Subject: Machine to fill PVC badge moulds, 18 colours

Hello,

We supply small workshops that make soft PVC key rings, labels and patches. Their people fill engraved moulds by hand with syringes, one colour after another. We want an automatic 18-colour dispensing machine that stands on the floor and does this from a stored program, with no colour change-over. We expect to sell 200 a year.

All 18 colours must reach any point of a picture 250 mm wide and 350 mm deep. Many customers also run two small moulds side by side, each with artwork up to 110 mm wide. Moulds weigh up to 15 kg in all. They must stay put at travel speeds of 500 mm/s, and stay warm, up to 70 °C, while being filled. Lines should land within 0.1 mm. Each colour needs its own pressure, set and read by the operator, and at least 0.8 litre of paste. Customers use standard Luer tips (ISO 80369-7).

Supply is 220 V single phase from a 16 A socket, 1.5 kW, and shop air at 6 bar that sags to 5. The bay is 1.7 m wide, 1.3 m deep and 1.7 m high, counting everything that moves or sticks out. Upper floors limit us to 450 kg, and two people must be able to roll it. An operator stands at it all day, so it has to pass a risk assessment to ISO 12100.

We can sell it at about €16,000, so it should cost under €9,000 to build. You have the usual machine builder's shop: welding, machining, sheet metal and coating. Foundries, moulders, extruders, grinders and electronics assemblers are within reach.

Regards,
Purchasing

---

**Eighteen tips over one picture**

One tip that changes colour would need flushing, so I give each colour its own valve and tip. A valve with its lift fits in a bracket 24 mm wide, so I set them at a pitch of 26.5. With gaps between groups of four, five, five and four, the row spans 537 mm. For every tip to reach a 250 mm picture, the head must travel at least 537 + 250 = 787 mm. I take 820, which leaves a common field of 283. Two staggered rows would shorten that travel, but a station is over 80 mm deep, the table would have to travel that much further, and the rear valves would be hard to reach. One row it is. The stations slide along two slotted rails, so a customer can close them up to a pitch of 25 and gain a field of 395.

Idle tips must not drag through wet paste or hit the mould clamps. A clamp with its washer and screw head stands 10 + 1.6 + 6 = 17.6 mm above the table. Each station therefore drops 25 mm below its idle neighbours. Eighteen small motors would each need a drive as well, so each lift is a 12 mm air cylinder on a miniature guide. At 5 bar it gives 113 mm² × 0.5 = 56 N, less its return spring. The spring lifts the tip whenever air fails.

**What should move**

Either the bridge travels over a fixed table, or the table travels under a fixed bridge. Bridge, carriage and head come to about 82 kg, and they drag all hoses along. The table weighs about 24 kg, 39 with moulds. The table moves.

Acceleration is set by the moulds. At 2.5 m/s² a 7.5 kg mould pushes with 19 N, while friction at 0.2 holds only 15 N. Spring leaves press each mould into the corner of two fences with about 22 N apiece, and that closes the gap.

The loaded table needs 39 × 2.5 = 98 N plus friction. I want one motor type for all axes, a 400 W servo of 1.27 N m. On a toothed belt moving 100 mm per turn it gives only 80 N, so every loaded ramp would run above its rating. On a ball screw of 10 mm lead it gives 2π × 1.27 × 0.9 / 0.010 = 718 N, and 3,000 rpm is exactly 500 mm/s.

The cross screw is 935 mm long. With about 17 mm at its root it may turn at some 15.1 × 10⁷ × 17 / 935² = 2,900 rpm, so a 10 mm lead, at 3,000 rpm, would leave no margin. A 20 × 20 screw needs 1,500 rpm and still gives 359 N, against 27 kg × 2.5 = 68 N. The upright axis has a 5 mm lead: 1,436 N against a 14 kg head. A brake holds it when power is off, since the head's weight asks only 0.11 N m of the brake's 1.3.

**Paste above, screw below**

Spilt paste would ruin the table's screw, so its cover is shut on top and the nut can't bolt straight up to the table. A steel bar, 60 × 20, leaves through slits in the cover's sides and drives both table bolsters. The bar's middle lies 20 mm above the screw's axis, so 718 N twists it with 14 N m. An 8 mm flat would fit the slit along its whole length, but the 20 mm section is about thirteen times stiffer in torsion. I keep the full depth and groove it to 8 only over the nut housing, the bolsters and the two curbs. The slit is 10 mm high. ISO 13857 then asks for 80 mm to the hazard, and the screw lies over 100 inside.

The table is 15 mm 6061-T6 aluminium plate. All 15 kg at mid-span would bend it 147 × 540³ / (48 × 69,000 × 123,750) = 0.06 mm. Its M6 holes are blind, so no paste runs through them to the two 300 W heater mats below. At 80 °C it grows 540 × 23 × 10⁻⁶ × 60 = 0.75 mm between its rails. It therefore sits on phenolic pads with one dowel in a hole and one in a slot, held down by shoulder screws over disc springs.

**Frame and bridge at 200 a year**

An iron bed of 1.1 × 0.8 m, only 40 mm thick, weighs about 250 kg and would take the machine past 450. I weld the frame mostly from 50 × 50 × 2 tube and bolt on an 11.5 mm steel plate, ground on both faces, of about 38 kg. The bridge is welded too, and only its feet and rail face are ground.

The beam is 160 × 80 × 4 tube. Suppose all 27 kg of carriage and head hung at the needles, 352 mm ahead of its middle: 93 N m would twist the beam by 5.6 × 10⁻⁵ rad, or 0.02 mm at the tips.

Skins, covers and hood are 1.5 mm sheet, laser-cut and folded, with no tooling to pay off. The price aim also gives the table's and the upright axis the same drive bracket and bearing cap, and all three axes the same stop block. The drive brackets and the plates of carriage and head are milled 6061, anodised. The valve rails are a slotted extrusion, sawn to length.

**The valve**

Air lifts a 16 mm piston against a spring. The 6 mm stem takes its area off below the disc, and air also presses on its top end, so the net area is 201 − 2 × 28 = 145 mm²: 72 N at 5 bar and 58 at 4. The spring holds 29 N shut and 32 open, and I allow 17 N for ring friction. At 4 bar 9 N remain, enough for sagging shop air. The cap sets the needle's 0.5 mm lift by half a turn of its 1 mm thread. A weep hole separates the paste's seal from the air's. Body and cap are aluminium, the needle is hardened stainless steel, and nozzle and seat are stainless.

**Hoses, air and wires**

Each colour has a bought regulator, gauge and one-litre pot. The pots stand low behind a rear panel, where the inner row lifts out over the outer one. Hinged doors would swing some 455 mm out behind the cabinet, and so 1,040 + 455 − 1,300 = 195 mm out of the bay, so the panel hangs by keyholes on four screws. Once these are loosened, it goes up 12 mm and comes off over their heads. Eighteen paste hoses run in two clipped bundles, in a hanging loop behind the beam and then over the carriage. Thirty-six air tubes drop to the head in one wrap. Drag chains carry the wires of carriage and table. The solenoids and their driver boards ride on the carriage, so only two 24 V bus leads and one main air line feed them.

The stop button makes the drives brake, cuts the valves' current and vents the air lines and pots, though not the tank. After 0.3 s it also removes drive torque and sets the brake.

**Building and servicing**

The order is frame and cabinet, electrics and pots, bed and deck, table axis, bridge, carriage, stations, then hood and covers. The screw drives are built on the bench and set on locating pins. Later, one screw in its holder frees a valve, and a hatch in the lid opens to the regulators.

**Check against the email**

- Eighteen colours, common field: met, 283 × 387 mm in front of the back fence, with the middle fence unscrewed. Two moulds: met, 131 mm each.
- 15 kg at 500 mm/s: met on normal ramps, by the sums above. A single 15 kg mould pushes with 38 N, against 29 N of friction on the table and 4 × 22 × 0.2 = 18 N under the leaves. The table's motor is then at its full rated speed. If a limit sensor trips at that speed, the table stops within about 3.7 mm, at some 34 m/s², and a mould can shift. That stays open: clamps that hold 15 × 34 = 510 N, or a slower approach to the ends, have to be worked out.
- Placement within 0.1 mm: to be tested. Each tip's offset is measured at set-up and stored in the controller. Paths taught cold would miss, as the table grows 0.75 mm between its rails, so the manual has them taught with table and mould at the set temperature, and has filling wait until both reach it.
- Pressure per colour: met, by 18 regulators of 0 to 5 bar, each with its gauge. Luer tips: they fit the nozzle's 6 % cone, 7.5 mm long, but are only pushed on, and 5 bar press them off with some 7 N. Their hold has to be tested, and a locking collar added if it fails. Paste: met, 1 litre.
- 70 °C: to be tested. I estimate a loss of 380 W at 80 °C against 600 W of heating.
- 1.5 kW: met on paper as a running load, with 600 W of heat, about 80 W at 24 V and under 200 W of motion work. With every load at its rating the draw is 14.6 A, close to the 16 A limit.
- Air sagging to 5 bar: met for valves and lifts; a pot set close to 5 bar loses some pressure. The buyer must still tell us the highest paste pressure; if it comes that close, a booster is needed.
- Bay: met on paper without guards, still open with them, and to be measured with air hose and mains cord connected. Width is 1,515 mm with the head at its buffers, depth about 1,135 with the rear air fittings, height about 1,494. A drawer travel of 210 mm would make the depth 1,345, so the slides stop at 150, for 1,135 + 150 = 1,285; that bares half the tray. The rear panel lifts off within the depth that the air fittings take. Refilling the pots needs a person behind the machine, so the bay must be open there or the machine rolled out; the buyer has yet to say which. With the head at its buffers the valve rail stands 142 mm outside each side of the cabinet, and that space must stay free.
- Mass: met without guards, still open with them. The pieces add up to about 363 kg, or some 400 with paste and moulds, to be weighed. It rolls on four castors once the feet are raised. Whether two people can push it isn't shown; the force has to be measured with the guards on.
- ISO 12100: missed as it stands. Nothing guards the moving head, and the 6 mm gap between table and columns can trap a finger. I kept the front open for loading; fixed guards at sides and rear and an interlocked roll-up front door must now enclose head and table, with the start and stop buttons and the regulators' knobs outside. They must fit the bay, with (1,700 − 1,515) / 2 = 92 mm left at each side and 1,300 − 1,135 = 165 mm in depth, too little for a swinging door, and the 50 kg left under the mass limit. The bare table, at up to 80 °C, can burn the hands that load it. Each machine therefore comes with a 6 mm silicone foam mat, to be cut out around moulds, fences and clamps, and with heat-resistant gloves for handling these. With 0.08 W/m K in the foam and 10 W/m² K to the air, the mat's top stays near 20 + 60 × 0.1 / (0.1 + 0.075) = 54 °C, under the 60 °C at which ISO 13732-1 puts the burn threshold for a minute on plastic.
- Build cost under €9,000: not costed; quotes for all pieces, guards included, must settle it before release. Welded tube, folded sheet, air lifts, one motor type and shared brackets serve it.

The model below has neither the guards nor the front door, and its buttons and knobs still sit inside the space that these must enclose. How to fit them all has to be worked out, and all of them built in, before its release. The mat and the gloves are packed loose and aren't in the model either.

design.py (build123d, millimetres) builds the pieces and their assembly, and ends with product, the parts list, where each made piece names the folder of its shop programs. Its other words: bodies: what moves as one, the first standing still; joins: how the copies of a body hold; joints: a tree, each at 0 in the pose drawn; stops: copies that meet at the end of a range; couples: gears, screws, belts and cables; springs: their two ends; cables: drawn only; order: each copy with the way it comes from, and how far; show: about six seconds of the product at work; carries: the load of its use; yearly: how many are made in a year; spec: the ratings, loads, sizes and flows of such a product; drives: what moves each axis; tools: tool points with their payload; tolerances: datums, sizes and fits that matter, by piece. Part 1 of 6:

FILE: design.py
"""Automatic 18-colour PVC dispensing machine: a moving table under a bridge that carries 18 valve stations."""
import math
from dataclasses import dataclass

from build123d import *


# ---------------------------------------------------------------- sizes
# x runs across from the middle, y back from the front of the rim, z up from the floor.
WIDTH, DEPTH, HEIGHT = 1230, 1040, 1490
SHEET = 1.5  # skins and covers; also their inside bend radius
STOUT = 2  # sheet that carries parts
FOLD = 2 * SHEET  # from a flange's outside to the start of its bend
CORNER = 22  # upright corners of rim, consoles and canopy, and the canopy's bevel
HALF = WIDTH / 2
INNER = HALF - SHEET
BACK = DEPTH - SHEET

# Cabinet
DECK, RIM_BOTTOM = 700, 585
BED_TOP = DECK - SHEET
CAB_FRONT, CAB_BOTTOM = 85, 126
ARCH_X, ARCH_RAMP, ARCH_RISE = 515, 30, 10
ACCESS_W, ACCESS_H, ACCESS_Z, ACCESS_INSET, PANEL_GAP = 842, 338, 362, 10, 2
STRIP_W, STRIP_T, STRIP_L = 30, 5, 336
TUBE, TUBE_WALL, TAPPED_WALL, FRAME_BOTTOM = 50, 2, 4, 140
BED_T, PAD_T, PAD_L = 11.5, 12, 80
FRAME_TOP = BED_TOP - BED_T - PAD_T
FRAME_FRONT = CAB_FRONT + SHEET
LEG_X = INNER - TUBE / 2
LEG_Y = (FRAME_FRONT + TUBE / 2, BACK - TUBE / 2)
MID_Y = sum(LEG_Y) / 2
CROSS_L, SIDE_L = 2 * LEG_X - TUBE, LEG_Y[1] - LEG_Y[0] - TUBE
FLOOR = FRAME_BOTTOM + TUBE + SHEET
FOOT_X, FOOT_Y, FOOT_D, FOOT_STEM, FOOT_L = 590, 120, 100, 16, 165
FOOT_PLATE = (110, 220, 10)
CASTOR_X, CASTOR_Y, CASTOR_H, CASTOR_TRAIL, WHEEL_D, WHEEL_W = 551, 263, 100, 30, 75, 32
CASTOR_HOLES, CASTOR_T = (60, 60), 3
LEDGE, LEDGE_T, LEDGE_HOLE = 20, 4, 12  # angles under the deck's edge
LEDGE_L, SIDE_LEDGE_L, SIDE_LEDGE_Y, SIDE_LEDGE_PITCH = 1170, 400, (320, 820), 160
DECK_SCREW_PITCH = 335
DRAWER_W, DRAWER_H, DRAWER_Z, DRAWER_R = 614, 67, 627.5, 12
TRAY_W, TRAY_L, TRAY_H, TRAY_Z = 580, 300, 42, 603
SLIDE_T, SLIDE_H, SLIDE_Z, SLIDE_TRAVEL = 10, 27, 625, 150
SLIDE_HOLES, TRAY_HOLES = (120, 250), (40, 200)
PULL_W, PULL_H, PULL_Z, PULL_END, PULL_HOLES = 104, 46, 632, 8, (96, 32)
OPENING_X, OPENING_Z, LID_LIP = 455, (200, 612), 15  # the rear opening; the canopy lid's rear edge
REAR_PANEL, REAR_PANEL_HOLES, KEYHOLE = (954, 436), (932, 360), (12, 11)  # a keyhole's lift, and its wide end
FAN_Y, FAN_Z, FAN, FAN_T, FAN_HOLES = 260, 430, 120, 25, 105
SERVICE_X, ISOLATOR_Z, GLAND_Z, FILTER_Z, SHUT_OFF_Z = 510, 520, 270, 480, 585  # on the rear skin
POT_D, POT_H, POT_PITCH, POT_Y, RACK_H = 90, 185, 100, (815, 925), 48
POT_PORT = 22  # air in on the left, paste out on the right
HOSE_HOLE, HOSE_PITCH, HOSE_Y = 12, 36, 965  # in the deck
TANK_D, TANK_L, TANK_Y, TANK_Z, TANK_FEET = 160, 460, 600, 125, (280, 190)
TANK_BOSS, SAFETY_X, DRAIN_Z, DRAIN_IN, DUMP_L, DUMP_COIL = 18, -100, 30, 20, 45, 50
PLATE_Y, PLATE_W, PLATE_TOP, PLATE_SCREW_X = 398, 900, 590, 250  # electrical plate

# Consoles; places on a panel run across from its middle, and up its slope
CONSOLE_IN, CONSOLE_H, CONSOLE_SLOPE = 421, 35, 4.5
CONSOLE_X, CONSOLE_HALF = (HALF + CONSOLE_IN) / 2, (HALF - CONSOLE_IN) / 2
CONSOLE_SCREW_X, CONSOLE_SCREW_Y, CONSOLE_BAR = 76, (34, 582), (16, 4)
KEY_D, BUTTON_D, TOGGLE_D = 16, 22, 12
LEFT_KEYS = [(33 * (k - 1.5), y) for y in (70, 109) for k in range(4)] + [(25 * k, 174) for k in range(3)] + [(25 * k, y) for y in (230, 286, 342) for k in range(-2, 3)]
RIGHT_KEYS = [(34 * (k - 1.5), y) for y in (58, 98) for k in range(4)]
TOGGLES, KNOBS = [(-34, 135), (34, 135)], [(-34, 220), (34, 220)]
START_AT, STOP_AT, DISPLAY_AT, SOCKET_AT = (-30, 292), (36, 292), (5, 392), (28, 552)
DISPLAY, DISPLAY_CUT = 48, 45  # DIN 43700 panel cut-out
KEY_BOARD, KEY_BOARD_Y = (110, 110), 510
VALVE_BOARD, VALVE_BOARD_X, VALVE_BOARD_Z = (90, 120), 50, 1375
KEY_PLUG, KEY_BUS, VALVE_INLET, VALVE_OUTLET = (0, -46, 10), (0, 47, 10), (0, -48, 10), (0, 47, 10)  # the boards' sockets
BOARD_T, BOARD_INSET, STANDOFF = 1.6, 5, 8

# Hood
WALL_Y, WALL_IN, WALL_FLANGE = 596, 587, 24
COLUMN_Y, TUNNEL_X, TUNNEL_TOP, COLUMN_TOP = 730, 356, 900, 960
COLUMN_SCREW_Z = (835, 925)
COVER_Z, COVER_LIP, COVER_SCREW_X, COVER_SCREW_Z = (989, 1220), 9, 601, (1006, 1209)
FASCIA_Y, FASCIA_BOTTOM, COVE = 565, 1226, 50
CANOPY_Y, CANOPY_BOTTOM, CANOPY_RETURN = 275, 1349, 335
EAVES = HEIGHT - CORNER - SHEET * math.tan(math.radians(22.5))  # where the bevel's inside meets the walls
COLOURS, GAUGE_PITCH, GAUGE_Z, GAUGE_D, GAUGE_DEEP = 18, 62, 1421, 40, 24
GAUGE_X = [GAUGE_PITCH * (k - (COLOURS - 1) / 2) for k in range(COLOURS)]
GAUGE_PANEL, GAUGE_PANEL_Z = (1150, 96), 1410
GAUGE_SCREWS_AT = [(x, z) for x in (-563, 563) for z in (-33, 33)] + [(x, z) for x in (-270, 0, 270) for z in (-41, 41)]
REGULATOR_Y, REGULATOR_NECK, KNOB_D, KNOB_DROP = 360, 30, 27, 45
REGULATOR_PORT, REGULATOR_BACK, SUPPLY_PORT = 21, 25, 13.5  # the outlet, with a supply port under and over it
TEE_PORT, TEE_L, TEE_SOCKET, GAUGE_SEAL, SPINDLE_D = 5, 26, 10, (3.5, 8.5, 2.5), 2
HATCH, HATCH_Y, HATCH_LAP, HATCH_PITCH = (1110, 150), 400, 18, 360  # in the lid, over the regulators
REAR_SCREW_Z = (760, 980, 1200, 1420)

HEAD_X = 10
X_TRAVEL, Y_TRAVEL, Z_DOWN, Z_UP, LIFT, NEEDLE_LIFT = 820, 400, 50, 30, 25, 0.5
OVERRUN, TRIP = {"X": 10, "Y": 10, "Z": 4}, {"X": 3, "Y": 3, "Z": 1}  # from the end of the working travel to the buffer, and to where the sensor trips
SCREW_H, NUT_REACH = 32, 34  # from a ball screw's axis to the fixed and to the moving face
AXIS_GAP = SCREW_H + NUT_REACH
BRACKET_W, BRACKET_L, BRACKET_WALLS, BRACKET_FLOOR, BRACKET_HOLES = 64, 84, (22, 10), 14, 48
CAP_W, CAP_T, CAP_HOLES, HOUSING_L, SUPPORT_T, SUPPORT_TOP = 48, 6, 36, 46, 20, 22
MOTOR, MOTOR_SPIGOT, MOTOR_PCD, MOTOR_SHAFT, MOTOR_SHAFT_L, MOTOR_FLANGE = 60, 50, 70, 14, 30, 8  # 60 mm servo flange
JOURNAL_L, DRIVE_END, COUPLING_D, COUPLING_Z, HUB_L = 32, 47, 30, (-71, -33), 13
NUT_FLANGE_T, BEARING_NIP = 10, 0.3  # the fixed bearings stand proud, so that the cap clamps them
MOTOR_PLUGS = (11, 34)  # encoder and power, from the motor's end
BUFFER_D, BUFFER_L, BUFFER_H, BUFFER_STUD, STOP_BLOCK = 25, 15, 20, 6, (36, 12, 31)
SENSOR, SENSOR_HOLES, SENSOR_GAP = (28, 10, 16), 14, 1.5  # it senses from the middle of its side
STRIKER_T, Z_STRIKER_T = 8, 6  # more than the way from the trip to the buffer, so that the sensor stays on
RAIL_SPARE = 6  # beyond a bolster or spacer whose striker meets the buffer

# Table
TABLE_W, TABLE_L, TABLE_T, TABLE_Y = 700, 440, 15, 282
GRID, GRID_COUNT, GRID_DEEP = 34, (19, 12), 10  # M6
Y_RAIL_X, BOLSTER_W, BOLSTER_H = 270, 44, 40
TABLE_PAD, HOLD_DOWN_Y, FLOAT, DOWEL_SLOT = (22, 240, 10), 102, 1.25, (10, 10.03)  # the table grows 0.8 between its rails at 80 C
DISC, DISCS, STACK_L, STACK_FREE = (16, 8.2, 0.4), 5, 3, 4.5  # DIN 2093 C, in series: 140 N as fitted
Y_BLOCK_SPAN = 220
STRIKER_H, STRIKER_SCREW_Z = 66, (737, 757)
Y_COVER_W, Y_COVER_H, Y_COVER_Y, Y_COVER_FOOT = 232, 73, (85, 888), 16
FIN_W, FIN_DEEP, FIN_Y, FIN_REACH, FIN_HOLES = 60, 20, 229, 22, (24, 36)  # bright flat bar, EN 10278 h11, from the ball nut to the bolsters
FIN_T, FIN_PLAY, FIN_GROOVE = 8, 1, 10  # left over its seats and grooves; beside housing and bolsters; width over a curb
FIN_Z = BED_TOP + SCREW_H + FIN_REACH
SLIT_PLAY, FINGER = 1, 25  # over and under the fin; at the slit's ends, to ISO 13854
CURB_X, CURB_H = Y_COVER_W / 2 - SHEET - 1, FIN_Z - SLIT_PLAY - DECK
FENCE_W, FENCE_T, BACK_FENCE_L, MID_FENCE_L = 20, 8, 660, 380
CLAMP_BAR, CLAMP_ANGLE, CLAMP_HOLES = (70, 22, 10), 40, [(8, -3.5), (8, 0.5)]  # holes counted in grid steps
CLAMP_SLOT = (-2, 28)
LEAF_T, LEAF_W, LEAF_REACH = 1.2, 9, 112
HEATER, HEATER_X, SHIELD = (96, 340, 2.5), 186, (124, 369, 3)
JUNCTION, JUNCTION_X = (34, 26, 18), 197
BED_X, BED_WING_X, BED_Y, BED_WING_Y = 310, 575, (82, 900), 750
BED_WINDOWS = [(190, 420, 0, 430), (70, 560, -175, 440), (70, 560, 175, 440), (50, 70, 78, 840)]  # width, length, x, y

# Bridge, carriage and head
Z_PLATE_Y, Z_PLATE_T, Z_PLATE_W, Z_PLATE_TOP = 614, 12, 180, 1160
CARRIAGE_Y = Z_PLATE_Y + Z_PLATE_T + AXIS_GAP
CARRIAGE_W, CARRIAGE_T, CARRIAGE_Z = 200, 15, (938, 1250)
CARRIAGE_BACK = CARRIAGE_Y + CARRIAGE_T
BEAM_FACE = CARRIAGE_BACK + AXIS_GAP
BEAM_L, BEAM_Z, BEAM_PLATE_H, BEAM_TUBE = 1120, 1057, 180, (160, 80, 4)
BEAM_Y = BEAM_FACE + BED_T + BEAM_TUBE[1] / 2
BEAM_TOP = BEAM_Z + BEAM_TUBE[0] / 2
POST_X, POST_TUBE, POST_FOOT, POST_HOLES = 475, (120, 80, 4), (190, 140, BED_T), (164, 110)
X_RAIL_SPAN, X_BLOCK_SPAN, X_SPACER_L = 134, 120, 202
Z_RAIL_SPAN, Z_BLOCK_SPAN, Z_BLOCK_Z, Z_SPACER_L = 140, 70, 1095, 132
MANIFOLD, MANIFOLD_X, MANIFOLD_Z, MANIFOLD_PORT, SOLENOID_PITCH = (22, 30, 216), 58, 1364, 84, 10.5
SOLENOID_Z = [SOLENOID_PITCH * (k - (COLOURS - 1) / 2) for k in range(COLOURS)]
ARM_W, ARM_END, ARM_LIP = 104, 900, 26
CHAINS = {"X": (20, 60, 64), "Y": (9, 24, 27.25)}  # drag chains: thickness, width, bend radius
Y_CHAIN_X, CHAIN_H = -232, 12
NECK_W, NECK_H = 160, 30
HEAD_PLATE_W, HEAD_PLATE_T = 570, 10
VALVE_RAIL_L, VALVE_RAIL_H, VALVE_RAIL_T, VALVE_RAIL_Y, VALVE_RAIL_Z = 675, 20, 16, 535, (926, 996)
HEAD_PLATE_Y = VALVE_RAIL_Y + VALVE_RAIL_T
NECK_L = Z_PLATE_Y - HEAD_PLATE_Y - HEAD_PLATE_T
HEAD_BOTTOM, HEAD_TOP = VALVE_RAIL_Z[0] - VALVE_RAIL_H / 2, VALVE_RAIL_Z[1] + VALVE_RAIL_H / 2
SLOT_MOUTH, SLOT_LIP, SLOT_W, SLOT_DEEP = 5, 2.5, 10, 7.5

# A station; its sizes run from the valve's axis, 24 below the top of its holder
STATION_PITCH, INNER_GROUP, OUTER_GROUP = 26.5, 25, 189
RIGHT_STATIONS = [INNER_GROUP + STATION_PITCH * k for k in range(5)] + [OUTER_GROUP + STATION_PITCH * k for k in range(4)]
STATION_X = [HEAD_X + x for x in sorted(s * x for s in (-1, 1) for x in RIGHT_STATIONS)]
VALVE_Y, VALVE_Z = 472, 960
STATION_W, STATION_T, LUG_Z, LUG_FRONT = 24, 8, (44, 54), 28
STATION_BACK = VALVE_RAIL_Y - VALVE_Y
HOLDER_W, HOLDER_H, HOLDER_TOP, HOLDER_WEB, HOLDER_NOSE = 22, 22, 24, 13.5, 14
KEYWAY_W, KEYWAY_L = 12.5, 16  # behind the holder's bore
LIFT_BLOCK_Z, CYLINDER_Y, CYLINDER_D, CYLINDER_L, ROD_IN = 13, 38, 15, 66, 7
CLAMP_Z, WEEP_Z, PORT_Z, PORT_FLAT = -15, -7, -30, (6.5, 12)  # the flat for the paste fitting's gasket: from the axis, long
BODY_D, BODY_HEAD_D, BODY_Z = 16, 21, (-46, 23)
STEM_BORE, PISTON_BORE, CHAMBER_Z, CAP_THREAD, NOZZLE_THREAD, THREAD_L, TAPPED_L, GLAND_FLOOR = 6, 16, (2, 13), 18, 12, 7, 8, -36.5
PISTON_Z, STEM_Z, STEM_RINGS, AIR_HOLE_Z = (5, 10), (-6, 25), (-2, 22.5), 3.5
PASTE_BORE, PASTE_TOP, NEEDLE_HOLE, SEAL_BORE, SEAL_FLOOR, BUSH_Z = 5.5, -21, 2.7, 4.2, -18.5, (-17, -10.5, -8.5)  # the paste's seal on the needle
BUSH_THREAD, BUSH_PITCH, BUSH_THREAD_Z, BUSH_TAPPED, BUSH_HEAD, BUSH_SLOT = 5, 0.5, (-14.2, -11.5), -15, 5.6, (1.5, 1)
STEM_GROOVE, PISTON_GROOVE = (4.3, 1.4), (13.5, 2)  # root diameter and width
CAP_TOP, CAP_HEX = 34, 19
CAP_SHOULDER, CAP_NUT = 29, (21, 3)  # its lock nut: across flats, height
# The spring's 29 N shut the valve against some 17 N of ring friction and 2.5 N of paste; 4 bar open it with 58 N against 32 + 17 N.
SPRING_D, SPRING_WIRE, SPRING_COILS, SPRING_L, SPRING_FREE = 11, 1.2, 3, 10, 14.5
NOZZLE_D, NOZZLE_CONE = 15, (-64, -68)
NOZZLE_FLATS, FLATS_TOP, OUTLET_D, OUTLET_Z = 13, -57, 2.1, -59
LUER_D, LUER_L, LUER_TAPER, LUER_GRIP = 4, 7.5, 0.06, 5  # ISO 80369-7 male cone
NEEDLE_D, NEEDLE_TOP, GUIDE_D, GUIDE_Z, GUIDE_FLAT, WELL_D, WELL_Z, ORIFICE = 2.5, -1, 7, (-52, -46), 2.5, 5, -56, 2
POINT = math.tan(math.radians(31))  # depth of a drill's point, per mm of radius
SEAT_Z = WELL_Z - (WELL_D - ORIFICE) / 2 * POINT
TIP_Z, AIR_FITTING_H, PASTE_FITTING_H = -92, 15, 12
PORT, FINE, RELIEF = 5, 1, 2  # M5 ports; pitch and relief of the cap's and the nozzle's thread
AIR_BORE, VENT_D, CAP_VENT_Y = 2, 1.5, 4.9
GUIDE_PRESS, NEEDLE_PRESS = 0.03, 0.02  # interference of the guide and of the needle
NOZZLE_TOP = GLAND_FLOOR - 1.2
CYLINDER_BORE, CYLINDER_NOSE, ROD_D, ROD_PISTON = 12, 10, 5, (47, 53)
ROD_END = HOLDER_TOP - ROD_IN - LUG_Z[1]

# Tubes and leads
AIR_TUBE, PASTE_HOSE, BUNDLE_Y, BUNDLE_END = 4, 6, 580.5, 1165
TUBE_ARCH = 22  # slack under the lid, which the bundle draws on as the head goes down
WRAP_T, WRAP_L = 0.5, 48
CLIP_D, HEAD_CLIP_D, CLIP_T, CLIP_W, CLIP_TAB = 22, 15, 1.5, 12, 9  # P-clips round nine hoses, and round the outer four
HEAD_CLIP_X, Z_CLIP_Z, ARM_CLIP_X, BEAM_CLIP_X = 146, (1000, 1095), 15, 130  # their screws
HOSE_ARCH, HOSE_LOOP = (135, 770, 1375), (1005, 945)  # the top of the arch that gives Z its travel; rearmost and lowest in the loop that gives X its
MAIN_TUBE, MAINS_CORD, MOTOR_LEAD, ENCODER_LEAD, CONTROL_LEAD, PANEL_WIRE, SENSOR_LEAD, KEY_LEAD = 8, 8, 7, 6, 5, 4, 3, 3
MAT_LEAD = 2.4  # 0.75 mm2 in a glass sleeve
LEAD_HOLE, HEATER_HOLE, SENSOR_HOLE = 20, (-190, 580), (326, 700)  # in the deck
LOW_LANE, MID_LANE, TOP_LANE, RISER_Y = 222, 368, 578, 915  # where the looms run

# Standard parts
PITCH = {3: 0.5, 4: 0.7, 5: 0.8, 6: 1, 8: 1.25, 16: 2}
CLEARANCE = {3: 3.4, 4: 4.5, 5: 5.5, 6: 6.6, 8: 9}
COUNTERBORE = {3: 6.5, 4: 8, 5: 10, 6: 11, 8: 15}
CAP_HEAD = {3: (5.5, 2.5), 4: (7, 3), 5: (8.5, 4), 6: (10, 5), 8: (13, 6)}  # diameter, key
BUTTON_HEAD = {3: (5.7, 2), 4: (7.6, 2.5), 5: (9.5, 3), 6: (10.5, 4)}
HEX_NUT = {3: (5.5, 2.4), 5: (8, 4.7), 16: (24, 14.8)}  # across flats, height
CLINCH = {4: (5.4, 7.9), 5: (6.4, 8.7)}  # shank, body
STANDOFF_D, DOWEL_D, SUNK_HEAD = 4.2, 10, 17.9
PIN_D, PIN_L, PIN_SPAN, DATUM_L, DATUM_H, BRACKET_PIN_Z = 6, 16, 70, 12, 2.5, -35  # ISO 2338 m6
WASHER, TOOTHED_WASHER = (6.4, 12, 1.6), (5.3, 10, 0.6)
EARTH_D, EARTH_STACK, LUG_END = 5, 1 + TOOTHED_WASHER[2], (-18, 0, 2.5)  # a lug on its toothed washer, and where its wire enters
CIRCLIP_GROOVE = {10: 9.6, 15: 14.3}  # DIN 471
SHOULDER_SCREW_D, SHOULDER_SCREW_L, SHOULDER_SCREW_RELIEF = 8, 16, 2  # ISO 7379
SHOULDER_SCREW_M, SHOULDER_SCREW_PITCH, SHOULDER_SCREW_B, SHOULDER_SCREW_NECK, SHOULDER_SCREW_NECKW = 6, 1, 11, 4.58, 2.6
SHOULDER_SCREW_HEAD, SHOULDER_SCREW_K, SHOULDER_SCREW_HEX, SHOULDER_SCREW_SOCKET = 13, 5.5, 4, 3.3
G18, G14 = (9.73, 0.907), (13.16, 1.337)  # G1/8 and G1/4: diameter, pitch

UP, DOWN, RIGHT, LEFT, REAR, FRONT = (0, 0, 1), (0, 0, -1), (1, 0, 0), (-1, 0, 0), (0, 1, 0), (0, -1, 0)
SIDES = (-1, 1)
CUT = Mode.SUBTRACT


@dataclass
class Guide:
    """Catalogue sizes of a profile rail and its block."""
    width: float
    rail_h: float
    pitch: float
    screw: int
    counterbore: tuple  # hole, head, depth
    height: float
    gap: float
    block: tuple  # length, steel length, width
    holes: tuple  # along, across, thread depth


GUIDE_20 = Guide(20, 17.5, 60, 5, (6, 9.5, 8.5), 30, 4.6, (77.5, 50.5, 44), (36, 32, 6))
GUIDE_15 = Guide(15, 15, 60, 4, (4.5, 7.5, 5.3), 28, 4.3, (61.4, 39.4, 34), (26, 26, 5))
GUIDE_9 = Guide(9, 6.5, 20, 3, (3.5, 6, 3.5), 10, 2, (28.9, 18.9, 20), (10, 15, 3))
X_RAIL_L = X_TRAVEL + X_SPACER_L + 2 * (RAIL_SPARE + OVERRUN["X"])
BOLSTER_L = Y_BLOCK_SPAN + GUIDE_20.block[0] + 0.5
Y_RAIL_L = Y_TRAVEL + BOLSTER_L + 2 * (RAIL_SPARE + OVERRUN["Y"])
Z_RAIL_L = Z_DOWN + Z_UP + Z_SPACER_L + 2 * (RAIL_SPARE + OVERRUN["Z"])
LIFT_RAIL_L = 56
Y_RAIL_Y, Z_RAIL_Z = TABLE_Y + Y_TRAVEL / 2, Z_BLOCK_Z + (Z_UP - Z_DOWN) / 2
TABLE_Z = BED_TOP + GUIDE_20.height + BOLSTER_H + TABLE_PAD[2]
TABLE_TOP = TABLE_Z + TABLE_T
FIN_NOTCH = (FIN_W + 0.3, FIN_Z - BED_TOP - GUIDE_20.height)  # in the bolsters: its width, and its floor's height
FIN_SEATS = [(x, w + 2 * FIN_PLAY) for x, w in ((-Y_RAIL_X, BOLSTER_W), (0, BRACKET_W), (Y_RAIL_X, BOLSTER_W))]  # middle and width
FIN_GROOVES = [(s * (CURB_X - SHEET / 2), FIN_GROOVE) for s in SIDES]
HOLDER_BACK = STATION_BACK - STATION_T - GUIDE_9.height


def frame(origin, z=UP, x=None):
    return Plane(origin=origin, z_dir=z, x_dir=x or (REAR if z[0] else RIGHT)).location


@dataclass
class Drive:
    """A ball screw drive. Its z runs along the screw from the fixed bearing, its y away from the face that carries it."""
    at: Location
    d: int
    lead: int
    length: int
    nut_z: int
    nut: tuple  # body, length, flange, flats, bolt circle
    bolt_angles: tuple
    bearing: tuple  # bore, outside, width of the pair
    end_bearing: tuple
    drive_end: int
    motor_l: int


DRIVES = {
    "X": Drive(frame((400, BEAM_FACE - SCREW_H, BEAM_Z), LEFT, DOWN), 20, 20, 935, 447, (39, 47, 62, 46, 50), (30, 150, 210, 330), (15, 32, 18), (15, 32, 9), 12, 108),
    "Y": Drive(frame((0, 690, BED_TOP + SCREW_H), FRONT), 16, 10, 513, 445, (28, 57, 48, 40, 38), (45, 135, 225, 315), (12, 28, 16), (10, 26, 8), 10, 108),
    "Z": Drive(frame((HEAD_X, CARRIAGE_Y - SCREW_H, 1165), DOWN), 16, 5, 180, 70, (28, 50, 48, 40, 38), (45, 135, 225, 315), (12, 28, 16), (), 10, 142),
}

# Units on the electrical plate: places (x, z) and size (wide, high, deep)
UNITS = {"Servo drive": ([(190, 460), (260, 460), (330, 460)], (45, 150, 130)), "Motion controller": ([(-20, 480)], (200, 120, 36)),
         "Power supply": ([(-300, 480)], (215, 115, 30)), "Mains filter": ([(340, 285)], (50, 70, 40)), "Heater relay": ([(-340, 300)], (45, 40, 23))}
DIN_Z, DIN_L, DIN_W, DIN_H = 300, 560, 35, 7.5  # EN 60715 top-hat rail
MODULES = {"Circuit breaker": ([220], (36, 82, 68)), "Contactor": ([80, 135], (45, 78, 82)), "Safety relay": ([20], (45, 100, 110)),
           "Terminal row": ([-90], (124, 50, 42)), "Heater breaker": ([-220], (36, 82, 68))}


# ---------------------------------------------------------------- places and screw patterns
def corners(across, along):
    return [(sx * across / 2, sy * along / 2) for sx in SIDES for sy in SIDES]


def on(places, points, z=0, way=UP):
    """The points of a pattern, on each of the places."""
    return [place * frame((*point, z)[:3], way) for place in places for point in points]


def ring_of(diameter, angles):
    return [(diameter / 2 * math.cos(math.radians(a)), diameter / 2 * math.sin(math.radians(a))) for a in angles]


def rail_holes(guide, length):
    count = int((length - 14) // guide.pitch) + 1
    return [(guide.pitch * (k - (count - 1) / 2), 0) for k in range(count)]


def board_holes(size):
    return corners(size[0] - 2 * BOARD_INSET, size[1] - 2 * BOARD_INSET)


@dataclass
class Screws:
    """A pattern of screws. Each place lies under a head; grip is from there to the thread, sink the depth of the counterbore."""
    standard: str
    size: int
    length: int
    places: list
    grip: float
    sink: float = 0


def cap(size, length, places, grip, sink=0):
    return Screws("ISO4762", size, length, [p * Pos(0, 0, -sink) for p in places], grip - sink, sink)


def button(size, length, places, grip, sink=0):
    return Screws("ISO7380", size, length, [p * Pos(0, 0, -sink) for p in places], grip - sink, sink)


def rail_screws(guide, length, rails, screw_length):
    return cap(guide.screw, screw_length, on(rails, rail_holes(guide, length), guide.rail_h), guide.rail_h, guide.counterbore[2])


def block_screws(guide, blocks, grip, length):
    return cap(guide.screw, length, on(blocks, corners(*guide.holes[:2]), guide.height + grip), grip, grip + guide.holes[2] - 1 - length)


HOME = [Location()]
STATIONS = [Pos(x, VALVE_Y, VALVE_Z) for x in STATION_X]
CONSOLES = [Pos(s * CONSOLE_X, 0, DECK + CONSOLE_H) * Rot(CONSOLE_SLOPE, 0, 0) for s in SIDES]
TABLE = [Pos(0, TABLE_Y, TABLE_Z)]
TOP_RAIL_Z, LOW_RAIL_Z = FRAME_TOP - TUBE / 2, FRAME_BOTTOM + TUBE / 2
PLATE_RAIL_Y, PLATE_FOOT_Y = PLATE_Y - TUBE / 2, PLATE_Y - 16
BEARER_L = PLATE_Y - TUBE - FRAME_FRONT
POST_L = BEAM_Z - BEAM_TUBE[0] / 2 - BED_TOP - POST_FOOT[2]
FENCE_Y = GRID * (GRID_COUNT[1] - 1) / 2
CHAIN_ARM_Z = BEAM_TOP + 2 * CHAINS["X"][2]
CHAIN_BENDS = {"X": Pos(-X_TRAVEL / 4 - 3 * CHAINS["X"][0], BEAM_Y, BEAM_TOP + CHAIN_H + CHAINS["X"][2]),
               "Y": frame((Y_CHAIN_X, FIN_Y - FIN_W / 2 - 2 * OVERRUN["Y"], DECK + CHAIN_H + CHAINS["Y"][2]), UP, REAR)}
GAUGES = [frame((x, CANOPY_Y - SHEET, GAUGE_Z), FRONT) for x in GAUGE_X]
SLIDES = [frame((s * (TRAY_W / 2 + SLIDE_T), 2, SLIDE_Z), (-s, 0, 0)) for s in SIDES]
CASTORS = [Pos(s * CASTOR_X, y, FRAME_BOTTOM - FOOT_PLATE[2]) * Rot(0, 0, a) for y, a in ((CASTOR_Y, 0), (2 * MID_Y - CASTOR_Y, 180)) for s in SIDES]
TANK_PORTS = [*(frame((s * (TANK_L / 2 + TANK_BOSS), 0, TANK_Z), (s, 0, 0)) for s in SIDES), Pos(SAFETY_X, 0, TANK_Z + TANK_D / 2 + TANK_BOSS), frame((0, 20, DRAIN_Z), REAR)]  # in, out, top, drain
EARTHED = {  # each has an earth point of its own; its wire leaves along -x
    "Floor pan": frame((-145, 250, FLOOR), UP, FRONT), "Deck": frame((CONSOLE_X - 66, 500, DECK), UP, REAR),
    "Left console panel": CONSOLES[0] * frame((60, 490, -SHEET), DOWN, REAR), "Right console panel": CONSOLES[1] * frame((-60, 490, -SHEET), DOWN, REAR),
    "Canopy lid": frame((512, RISER_Y + 60, HEIGHT - SHEET), DOWN, REAR),
    "Electrical plate": frame((420, PLATE_Y, 240), FRONT, LEFT), "Table": TABLE[0] * frame((-140, 22 - TABLE_L / 2, 0), DOWN)}
STUDDED = list(EARTHED)[:5]  # the last two take a screw
FEET = [(s * FOOT_X, y) for y in (FOOT_Y, 2 * MID_Y - FOOT_Y) for s in SIDES]

AT = {  # every copy's place, by piece
    "Leg": [Pos(s * LEG_X, y, (FRAME_BOTTOM + FRAME_TOP) / 2) for y in LEG_Y for s in SIDES],
    "Cross rail": [frame((0, y, z), RIGHT) for y, z in ((LEG_Y[0], LOW_RAIL_Z), (LEG_Y[1], LOW_RAIL_Z), (LEG_Y[1], TOP_RAIL_Z), (BEAM_Y, TOP_RAIL_Z))],
    "Side rail": [frame((s * LEG_X, MID_Y, z), REAR) for z in (LOW_RAIL_Z, TOP_RAIL_Z) for s in SIDES],
    "Plate rail": [frame((0, PLATE_FOOT_Y, LOW_RAIL_Z), RIGHT, UP), frame((0, PLATE_RAIL_Y, TOP_RAIL_Z), RIGHT, REAR)],
    "Front rail": [frame((0, LEG_Y[0], FRAME_TOP - TUBE / 4), RIGHT)],
    "Drawer bearer": [frame((s * (TRAY_W / 2 + SLIDE_T + TUBE / 2), FRAME_FRONT + BEARER_L / 2, FRAME_TOP - TUBE), REAR, (-s, 0, 0)) for s in SIDES],
    "Bed pad": [Pos(s * x, y, FRAME_TOP) for x, y in ((235, LEG_Y[0]), (235, PLATE_RAIL_Y), (235, BEAM_Y), (POST_X, BEAM_Y)) for s in SIDES],
    "Foot plate": [Pos(x, y, FRAME_BOTTOM - FOOT_PLATE[2] / 2) * Rot(180 * (y > MID_Y), 180 * (x > 0), 0) for x, y in FEET],
    "Floor pan": [Pos(0, MID_Y, FLOOR - SHEET)],
    "Pot rack": [Pos(0, sum(POT_Y) / 2, FLOOR - SHEET)],
    "Front skin": [Pos(0, CAB_FRONT, CAB_BOTTOM)],
    "Rear skin": [Pos(0, BACK, CAB_BOTTOM)],
    "Side skin": [Pos(x, MID_Y, CAB_BOTTOM) for x in (-HALF, INNER)],
    "Rim": [Pos(0, 0, RIM_BOTTOM)],
    "Rim soffit": [Pos(0, 0, RIM_BOTTOM)],
    "Access strip": [frame((s * (ACCESS_W / 2 - 3), FRAME_FRONT, ACCESS_Z), REAR, (s, 0, 0)) for s in SIDES],
    "Deck ledge": [frame((0, SHEET, BED_TOP), DOWN, LEFT), frame((0, BACK, BED_TOP), DOWN, RIGHT)],
    "Side ledge": [frame((s * INNER, y, BED_TOP), DOWN, (0, -s, 0)) for y in SIDE_LEDGE_Y for s in SIDES],
    "Access panel": [frame((0, FRAME_FRONT, ACCESS_Z), FRONT)],
    "Rear panel": [frame((0, DEPTH, sum(OPENING_Z) / 2), REAR, LEFT)],
    "Levelling foot": on(HOME, FEET),
    "Foot nut": on(HOME, FEET, FRAME_BOTTOM - FOOT_PLATE[2], DOWN),
    "Castor fork": CASTORS, "Castor wheel": CASTORS,
    "Slide cabinet rail": SLIDES, "Slide drawer rail": SLIDES,
    "Drawer tray": [Pos(0, 0, TRAY_Z)],
    "Drawer front": [frame((0, 0, DRAWER_Z), FRONT)],
    "Drawer pull": [frame((0, -SHEET, PULL_Z), FRONT)],
    "Electrical plate": [Pos(0, PLATE_Y, FLOOR)],
    **{name: [frame((x, PLATE_Y, z), FRONT) for x, z in spots] for name, (spots, size) in UNITS.items()},
    "DIN rail": [frame((0, PLATE_Y, DIN_Z), FRONT)],
    **{name: [frame((x, PLATE_Y - DIN_H, DIN_Z), FRONT) for x in spots] for name, (spots, size) in MODULES.items()},
    "Fan": [frame((s * INNER, FAN_Y, FAN_Z), (-s, 0, 0)) for s in SIDES],
    "Mains isolator": [frame((SERVICE_X, DEPTH, ISOLATOR_Z), REAR, LEFT)],
    "Mains gland": [frame((SERVICE_X, DEPTH, GLAND_Z), REAR)],
    "Air gland": [frame((-SERVICE_X, DEPTH, GLAND_Z), REAR)],
    "Air filter regulator": [frame((-SERVICE_X, DEPTH, FILTER_Z), REAR, LEFT)],
    "Air shut-off valve": [frame((-SERVICE_X, DEPTH, SHUT_OFF_Z), REAR, LEFT)],
    "Drain cock": [frame((-SERVICE_X, DEPTH, FLOOR + DRAIN_Z), REAR, LEFT)],
    "Air tank": [Pos(0, TANK_Y, FLOOR)],
    "Paste pot": [Pos(POT_PITCH * (k // 2 - 4), POT_Y[k % 2], FLOOR - RACK_H) for k in range(COLOURS)],
    "Bed plate": [Pos(0, 0, BED_TOP - BED_T)],
    "Deck": [Pos(0, 0, BED_TOP)],
    "Left console skirt": [Pos(-CONSOLE_X, 0, DECK)], "Right console skirt": [Pos(CONSOLE_X, 0, DECK)],
    "Console bar": on(CONSOLES, [(0, y) for y in CONSOLE_SCREW_Y], -SHEET),
    "Left console panel": CONSOLES[:1], "Right console panel": CONSOLES[1:],
    "Key button": on(CONSOLES[:1], LEFT_KEYS) + on(CONSOLES[1:], RIGHT_KEYS),
    "Toggle switch": on(CONSOLES[1:], TOGGLES),
    "Selector switch": on(CONSOLES[1:], KNOBS),
    "Start button": on(CONSOLES[1:], [START_AT]), "Start button cap": on(CONSOLES[1:], [START_AT]),
    "Emergency stop": on(CONSOLES[1:], [STOP_AT]), "Emergency stop head": on(CONSOLES[1:], [STOP_AT]),
    "Temperature controller": on(CONSOLES[1:], [DISPLAY_AT]),
    "USB socket": on(CONSOLES[1:], [SOCKET_AT]),
    "Key board": [Pos(s * CONSOLE_X, KEY_BOARD_Y, BED_TOP + STANDOFF) for s in SIDES],
    "Y rail": [frame((s * Y_RAIL_X, Y_RAIL_Y, BED_TOP), UP, REAR) for s in SIDES],
    "Y block": [frame((s * Y_RAIL_X, TABLE_Y + e * Y_BLOCK_SPAN / 2, BED_TOP), UP, REAR) for s in SIDES for e in SIDES],
    "Table bolster": [Pos(s * Y_RAIL_X, TABLE_Y, BED_TOP + GUIDE_20.height) for s in SIDES],
    "Table pad": on(TABLE, [(s * Y_RAIL_X, 0) for s in SIDES], -TABLE_PAD[2]),
    "Table screw": on(TABLE, corners(2 * Y_RAIL_X, 2 * HOLD_DOWN_Y), -TABLE_PAD[2]),
    "Striker plate": [frame((s * Y_RAIL_X, TABLE_Y + e * BOLSTER_L / 2, BED_TOP), (0, e, 0), (-e, 0, 0)) for s in SIDES for e in SIDES],
    "Y cover": [Pos(0, sum(Y_COVER_Y) / 2, DECK)],
    "Y cover end": [Pos(0, Y_COVER_Y[1], DECK)],
    "Y curb": [Pos(0, Y_COVER_Y[1], DECK + CURB_H / 2) * Rot(0, 90 - 90 * s, 0) for s in SIDES],
    "Drive fin": [Pos(0, FIN_Y, FIN_Z)],
    "Table": TABLE,
    "Heater mat": on(TABLE, [(s * HEATER_X, 0) for s in SIDES], 0, DOWN),
    "Heater shield": on(TABLE, [(s * HEATER_X, 0) for s in SIDES], -HEATER[2], DOWN),
    "Heater junction box": on(TABLE, [(s * JUNCTION_X, 22 - TABLE_L / 2) for s in SIDES], 0, DOWN),
    "Back fence": on(TABLE, [(0, FENCE_Y)], TABLE_T),
    "Middle fence": on(TABLE, [(0, FENCE_Y - FENCE_W / 2 - MID_FENCE_L / 2 - 1)], TABLE_T),
    "Clamp bar": [TABLE[0] * Pos(s * i * GRID, j * GRID, TABLE_T + CLAMP_BAR[2] / 2) * Rot(0, 0, 90 + s * (90 - CLAMP_ANGLE)) * Rot(90 + 90 * s, 0, 0) for s in SIDES for i, j in CLAMP_HOLES],
    "Y chain end": [frame((Y_CHAIN_X, Y_RAIL_Y, DECK), UP, REAR), frame((Y_CHAIN_X, TABLE_Y + TABLE_L / 2 - 17, TABLE_Z), DOWN, REAR)],
    "Post foot": [Pos(s * POST_X, BEAM_Y, BED_TOP) for s in SIDES],
    "Post": [Pos(s * POST_X, BEAM_Y, BED_TOP + POST_FOOT[2] + POST_L / 2) for s in SIDES],
    "Beam": [frame((0, BEAM_Y, BEAM_Z), RIGHT, UP)],
    "Beam plate": [frame((0, BEAM_FACE + BED_T, BEAM_Z), FRONT)],
    "X rail": [frame((0, BEAM_FACE, BEAM_Z + s * X_RAIL_SPAN / 2), FRONT) for s in SIDES],
    "X block": [frame((HEAD_X + e * X_BLOCK_SPAN / 2, BEAM_FACE, BEAM_Z + s * X_RAIL_SPAN / 2), FRONT) for s in SIDES for e in SIDES],
    "X spacer": [frame((HEAD_X, BEAM_FACE - GUIDE_20.height, BEAM_Z + s * X_RAIL_SPAN / 2), FRONT) for s in SIDES],
    "Carriage plate": [frame((HEAD_X, CARRIAGE_BACK, sum(CARRIAGE_Z) / 2), FRONT)],
    "Z rail": [frame((HEAD_X + s * Z_RAIL_SPAN / 2, CARRIAGE_Y, Z_RAIL_Z), FRONT, UP) for s in SIDES],
    "Z block": [frame((HEAD_X + s * Z_RAIL_SPAN / 2, CARRIAGE_Y, Z_BLOCK_Z + e * Z_BLOCK_SPAN / 2), FRONT, UP) for s in SIDES for e in SIDES],
    "Z spacer": [frame((HEAD_X + s * Z_RAIL_SPAN / 2, CARRIAGE_Y - GUIDE_15.height, Z_BLOCK_Z), FRONT, UP) for s in SIDES],
    "Z plate": [frame((HEAD_X, Z_PLATE_Y + Z_PLATE_T, (HEAD_BOTTOM + Z_PLATE_TOP) / 2), FRONT)],
    "Head neck": [frame((HEAD_X, Z_PLATE_Y, HEAD_BOTTOM + NECK_H / 2), FRONT)],
    "Head plate": [frame((HEAD_X, HEAD_PLATE_Y + HEAD_PLATE_T, (HEAD_BOTTOM + HEAD_TOP) / 2), FRONT)],
    "Valve rail": [Pos(HEAD_X, VALVE_RAIL_Y, z) for z in VALVE_RAIL_Z],
    "Manifold plate": [frame((HEAD_X, CARRIAGE_BACK + STOUT, CARRIAGE_Z[1]), FRONT)],
    "Chain arm": [Pos(HEAD_X, CARRIAGE_BACK + STOUT, CHAIN_ARM_Z)],
    "X chain end": [Pos(0, BEAM_Y, BEAM_TOP), Pos(HEAD_X, BEAM_Y, CHAIN_ARM_Z)],
    "Tube fork": [Pos(HEAD_X, CARRIAGE_BACK, CARRIAGE_Z[1])],
    "Tube wrap": [Pos(HEAD_X, BUNDLE_Y, BUNDLE_END)],
    "Head clip": [frame((HEAD_X + s * HEAD_CLIP_X, HEAD_PLATE_Y + HEAD_PLATE_T, HEAD_BOTTOM + 8), REAR, DOWN) for s in SIDES],
    "Z clip": [frame((HEAD_X + s * Z_PLATE_W / 2, Z_PLATE_Y + Z_PLATE_T / 2, z), (s, 0, 0)) for s in SIDES for z in Z_CLIP_Z],
    "Arm clip": [frame((HEAD_X + s * ARM_CLIP_X, ARM_END, CHAIN_ARM_Z - ARM_LIP + 10), REAR, (s, 0, 0)) for s in SIDES],
    "Beam clip": [frame((s * BEAM_CLIP_X, BEAM_Y + BEAM_TUBE[1] / 2, BEAM_Z), REAR, (s, 0, 0)) for s in SIDES],
    "Solenoid manifold": [Pos(HEAD_X + s * MANIFOLD_X, CARRIAGE_BACK, MANIFOLD_Z) * Rot(0, 90 - 90 * s, 0) for s in SIDES],
    "Manifold plug": [frame((HEAD_X - MANIFOLD_X, CARRIAGE_BACK, MANIFOLD_Z - MANIFOLD_PORT), REAR)],
    "Valve board": [frame((HEAD_X + s * VALVE_BOARD_X, CARRIAGE_BACK + STANDOFF, VALVE_BOARD_Z), REAR, LEFT) for s in SIDES],
    "Slot nut": on(STATIONS, [(0, STATION_BACK + SLOT_LIP, z - VALVE_Z) for z in VALVE_RAIL_Z], way=REAR),
    "Lift rail": [p * frame((0, STATION_BACK - STATION_T, LIFT_BLOCK_Z - LIFT / 2), FRONT, UP) for p in STATIONS],
    "Lift block": [p * frame((0, STATION_BACK - STATION_T, LIFT_BLOCK_Z), FRONT, UP) for p in STATIONS],
    "Lift cylinder": on(STATIONS, [(0, CYLINDER_Y)], LUG_Z[1]), "Lift rod": on(STATIONS, [(0, CYLINDER_Y)], LUG_Z[1]),
    "Rod nut": on(STATIONS, [(0, CYLINDER_Y)], HOLDER_TOP),
    "Cylinder fitting": on(STATIONS, [(0, CYLINDER_Y)], LUG_Z[1] + CYLINDER_L),
    **dict.fromkeys(("Station bracket", "Valve holder", "Valve body", "Seal bush", "Valve nozzle", "Needle guide", "Valve needle", "Valve piston", "Valve cap", "Dispensing tip"), STATIONS),
    "Valve spring": on(STATIONS, [(0, 0)], PISTON_Z[1]),
    "Cap lock nut": on(STATIONS, [(0, 0)], BODY_Z[1]),
    "Stem ring": on(STATIONS, [(0, 0, z) for z in STEM_RINGS]),
    "Needle ring": on(STATIONS, [(0, 0)], BUSH_Z[0] - 0.5),
    "Piston ring": on(STATIONS, [(0, 0)], sum(PISTON_Z) / 2),
    "Nozzle ring": on(STATIONS, [(0, 0)], GLAND_FLOOR - 0.6),
    "Air fitting": on(STATIONS, [(0, 0)], CAP_TOP),
    "Paste fitting": on(STATIONS, [(0, PORT_FLAT[0])], PORT_Z, REAR),
    "Left wall": [Pos(-HALF, 0, DECK)], "Right wall": [Pos(HALF, 0, DECK)],
    "Canopy soffit": [Pos(0, CANOPY_Y, CANOPY_BOTTOM)],
    "Canopy front": [Pos(0, CANOPY_Y, CANOPY_BOTTOM)],
    "Canopy lid": [Pos(0, CANOPY_Y, HEIGHT)],
    "Canopy hatch": [Pos(0, HATCH_Y, HEIGHT)],
    "Canopy corner": [Pos(s * (HALF - CORNER), CANOPY_Y + CORNER, EAVES) * Rot(0, 0, 225 + 45 * s) for s in SIDES],
    "Left column cover": [Pos(-TUNNEL_X, COLUMN_Y, DECK)], "Right column cover": [Pos(TUNNEL_X, COLUMN_Y, DECK)],
    "Front cover": [Pos(0, WALL_Y - SHEET, sum(COVER_Z) / 2)],
    "Rear cover": [Pos(0, BACK, DECK)],
    "Regulator": [Pos(x, REGULATOR_Y, CANOPY_BOTTOM + SHEET) for x in GAUGE_X],
    "Regulator nut": on(HOME, [(x, REGULATOR_Y) for x in GAUGE_X], CANOPY_BOTTOM, DOWN),
    "Gauge panel": [frame((0, CANOPY_Y, GAUGE_PANEL_Z), FRONT)],
    "Gauge": GAUGES, "Gauge dial": GAUGES, "Gauge pointer": GAUGES,
    "Gauge bracket": on(GAUGES, [(0, 0)], -GAUGE_DEEP - FOLD),
    "Gauge tee": on(GAUGES, [(0, 0)], -GAUGE_DEEP - FOLD, DOWN),
    "Gauge seal": on(GAUGES, [(0, 0)], GAUGE_SEAL[2] - GAUGE_DEEP - FOLD - TEE_SOCKET, DOWN),
}
for axis, drive in DRIVES.items():
    AT |= {f"{axis} {part}": [drive.at] for part in ("drive bracket", "bearing cap", "ball screw")}
    AT |= {f"{axis} {part}": [drive.at * Pos(0, 0, z)] for part, z in (
        ("bearing outer", -drive.bearing[2]), ("bearing inner", -drive.bearing[2]), ("spacer ring", -BRACKET_WALLS[0]), ("lock nut", -BRACKET_WALLS[0]),
        ("coupling", COUPLING_Z[0]), ("servo motor", -BRACKET_L), ("servo rotor", -BRACKET_L), ("ball nut", drive.nut_z), ("nut housing", drive.nut_z))}
    AT[f"{axis} drive pin"] = on([drive.at], [(0, -SCREW_H - PIN_L / 2, z) for z in (BRACKET_PIN_Z, drive.length + SUPPORT_T / 2)[:1 + bool(drive.end_bearing)]], way=REAR)
    if drive.end_bearing:
        AT |= {f"{axis} {part}": [drive.at * Pos(0, 0, drive.length)] for part in ("end support", "end bearing outer", "end bearing inner")}
        AT[f"{axis} circlip"] = [drive.at * Pos(0, 0, drive.length + drive.end_bearing[2])]

# A striker trips the sensor just past the working travel. From full speed X then brakes in 4.5, Y in 3.7 and Z in 0.5, short of the buffers;
# behind these, 9 or more stay free of metal. The first rail is pushed against two pins, and the second is set from it by running the slide along.
for axis, guide, length, thick in (("X", GUIDE_20, X_RAIL_L, STRIKER_T), ("Y", GUIDE_20, Y_RAIL_L, STRIKER_T), ("Z", GUIDE_15, Z_RAIL_L, Z_STRIKER_T)):
    rails, last, buffer_face = AT[f"{axis} rail"], rail_holes(guide, length)[-1][0], length / 2 - RAIL_SPARE + thick
    AT[f"{axis} stop"] = [rail * Pos(e * (buffer_face + BUFFER_L), 0, 0) * Rot(0, 0, -90 * e) for rail in rails for e in SIDES]
    AT[f"{axis} buffer"] = on(AT[f"{axis} stop"], [(0, 0)], BUFFER_H, FRONT)
    AT[f"{axis} limit sensor"] = on(rails[1:], [(e * (buffer_face - OVERRUN[axis] + TRIP[axis]), -(guide.block[2] + SENSOR[1]) / 2 - SENSOR_GAP) for e in SIDES])
    AT[f"{axis} datum pin"] = on(rails[:1], [(e * last, -(guide.width + PIN_D) / 2) for e in SIDES], DATUM_H - DATUM_L)
for axis, guide, length in (("X", GUIDE_20, X_SPACER_L), ("Z", GUIDE_15, Z_SPACER_L)):
    AT[f"{axis} striker"] = [spacer * frame((e * length / 2, 0, -guide.height), (e, 0, 0), (0, e, 0)) for spacer in AT[f"{axis} spacer"] for e in SIDES]
    AT[f"{axis} spacer pin"] = on(AT[f"{axis} spacer"], [(e * PIN_SPAN / 2, 0) for e in SIDES], AXIS_GAP - guide.height - PIN_L / 2)
AT |= {
    "Neck pin": on(AT["Head neck"], [(s * PIN_SPAN / 2, 0, z - PIN_L / 2) for z in (0, NECK_L) for s in SIDES]),
    "Table dowel": on(AT["Table pad"], [(0, 0)], -DOWEL_D),
    "Table spring": on(AT["Table screw"], [(0, 0)], SHOULDER_SCREW_L - STACK_L),
    "Dump valve": [AT["Air tank"][0] * TANK_PORTS[1]], "Safety valve": [AT["Air tank"][0] * TANK_PORTS[2]],
    "Post dowel": on(AT["Post foot"], [(e * POST_HOLES[0] / 2, 0) for e in SIDES], -10),
    "Key nut": on(AT["Key button"], [(0, 0)], -SHEET, DOWN),
    "Toggle nut": on(AT["Toggle switch"], [(0, 0)], -SHEET, DOWN),
    "Button ring": on(AT["Selector switch"] + AT["Start button"] + AT["Emergency stop"] + AT["USB socket"], [(0, 0)], -SHEET, DOWN),
    "Gland nut": on(AT["Mains gland"] + AT["Air gland"] + AT["Drain cock"], [(0, 0)], -SHEET, DOWN),
    "Key board standoff": on(AT["Key board"], board_holes(KEY_BOARD), -STANDOFF),
    "Valve board standoff": on(AT["Valve board"], board_holes(VALVE_BOARD), -STANDOFF),
}

PINS = {"Post dowel": (DOWEL_D, 20), "Table dowel": (DOWEL_D, 30),  # diameter, length
        **{name: (PIN_D, DATUM_L if "datum" in name else PIN_L) for name in AT if name.endswith(" pin")}}
SCREWS = {
    "Castor screw": cap(8, 12, on(CASTORS, corners(*CASTOR_HOLES), -CASTOR_T, DOWN), CASTOR_T),
    "Access screw": button(5, 8, on(AT["Access panel"], corners(ACCESS_W - 2 * ACCESS_INSET, ACCESS_H - 2 * ACCESS_INSET), SHEET), SHEET),
    "Rear panel screw": button(5, 10, on(AT["Rear panel"], corners(*REAR_PANEL_HOLES), SHEET), 2 * SHEET),
    "Slide screw": button(4, 6, on(SLIDES, [(x, 0) for x in SLIDE_HOLES], 1), 1),
    "Tray screw": button(4, 5, on(SLIDES, [(x, 0) for x in TRAY_HOLES], SLIDE_T + SHEET), SHEET),
    "Pull screw": button(3, 6, on(AT["Drawer pull"], corners(*PULL_HOLES), 2), 2 + SHEET),
    "Plate screw": button(4, 8, on(HOME, [(s * PLATE_SCREW_X, PLATE_Y + STOUT) for s in SIDES], TOP_RAIL_Z, REAR), STOUT),
    "Plate foot screw": button(4, 8, on(HOME, [(s * PLATE_SCREW_X, PLATE_FOOT_Y) for s in SIDES], FLOOR + STOUT), STOUT + SHEET),
    "Unit screw": button(4, 8, [p for name, (spots, size) in UNITS.items() for p in on(AT[name], [(0, s * (size[1] / 2 + 6)) for s in SIDES], 3)], 3 + STOUT),
    "DIN rail screw": button(4, 6, on(AT["DIN rail"], [(s * (DIN_L / 2 - 15), 0) for s in SIDES], 1), 1 + STOUT),
    "Earth screw": button(EARTH_D, 10, on([EARTHED["Electrical plate"]], [(0, 0)], EARTH_STACK), EARTH_STACK + STOUT),
    "Table earth screw": button(EARTH_D, 10, on([EARTHED["Table"]], [(0, 0)], EARTH_STACK), EARTH_STACK),
    "Fan screw": button(4, 8, on(AT["Fan"], corners(FAN_HOLES, FAN_HOLES), -SHEET, DOWN), SHEET),
    "Isolator screw": button(4, 8, on(AT["Mains isolator"], [(0, s * 24) for s in SIDES]), SHEET),
    "Filter screw": button(4, 8, on(AT["Air filter regulator"], [(s * 14, 0) for s in SIDES], -SHEET, DOWN), SHEET),
    "Shut-off screw": button(4, 8, on(AT["Air shut-off valve"], [(s * 14, 0) for s in SIDES], -SHEET, DOWN), SHEET),
    "Tank screw": button(5, 10, on(AT["Air tank"], corners(*TANK_FEET), 3), 3 + SHEET),
    "Bed screw": Screws("ISO10642", 8, 20, on(AT["Bed pad"], [(0, 0)], PAD_T + BED_T - 0.2), BED_T - 0.2),
    "Deck screw": button(4, 8, on(AT["Deck ledge"], [(k * DECK_SCREW_PITCH, LEDGE_HOLE) for k in (-1, 0, 1)], -SHEET, DOWN)
                         + on(AT["Side ledge"][:2], [(k * SIDE_LEDGE_PITCH, LEDGE_HOLE) for k in SIDES], -SHEET, DOWN), SHEET),
    "Hood screw": button(4, 8, on(AT["Side ledge"][2:], [(k * SIDE_LEDGE_PITCH, LEDGE_HOLE) for k in SIDES], -2 * SHEET, DOWN), 2 * SHEET),
    "Console screw": button(4, 8, on(AT["Console bar"], [(s * CONSOLE_SCREW_X, 0) for s in SIDES], SHEET), SHEET),
    "Key board screw": button(3, 6, on(AT["Key board"], board_holes(KEY_BOARD), BOARD_T), BOARD_T),
    "Valve board screw": button(3, 6, on(AT["Valve board"], board_holes(VALVE_BOARD), BOARD_T), BOARD_T),
    "Y rail screw": rail_screws(GUIDE_20, Y_RAIL_L, AT["Y rail"], 16),
    "X rail screw": rail_screws(GUIDE_20, X_RAIL_L, AT["X rail"], 16),
    "Z rail screw": rail_screws(GUIDE_15, Z_RAIL_L, AT["Z rail"], 20),
    "Lift rail screw": rail_screws(GUIDE_9, LIFT_RAIL_L, AT["Lift rail"], 8),
    **{screw: cap(6, length, on(AT[striker], [(0, z - BED_TOP) for z in STRIKER_SCREW_Z], t), t)
       for screw, length, striker, t in (("Striker screw", 20, "Striker plate", STRIKER_T), ("X striker screw", 20, "X striker", STRIKER_T), ("Z striker screw", 16, "Z striker", Z_STRIKER_T))},
    "Bolster screw": block_screws(GUIDE_20, AT["Y block"], BOLSTER_H, 45),
    "Fin screw": cap(6, 20, on(AT["Drive fin"], [(s * Y_RAIL_X + x, y) for s in SIDES for x, y in corners(*FIN_HOLES)], FIN_T), FIN_T),
    "Carriage screw": block_screws(GUIDE_20, AT["X block"], AXIS_GAP - GUIDE_20.height + CARRIAGE_T, 50),
    "Z plate screw": block_screws(GUIDE_15, AT["Z block"], AXIS_GAP - GUIDE_15.height + Z_PLATE_T, 50),
    "X housing screw": cap(6, 20, on(AT["X nut housing"], [(x, NUT_REACH + CARRIAGE_T, HOUSING_L / 2 + z + 4) for x, z in corners(44, 20)], way=REAR), CARRIAGE_T, 6.5),
    "Y housing screw": cap(6, 20, on(AT["Y nut housing"], [(x, FIN_REACH + FIN_T, HOUSING_L / 2 + z) for x, z in corners(BRACKET_HOLES, 26)], way=REAR), FIN_T),
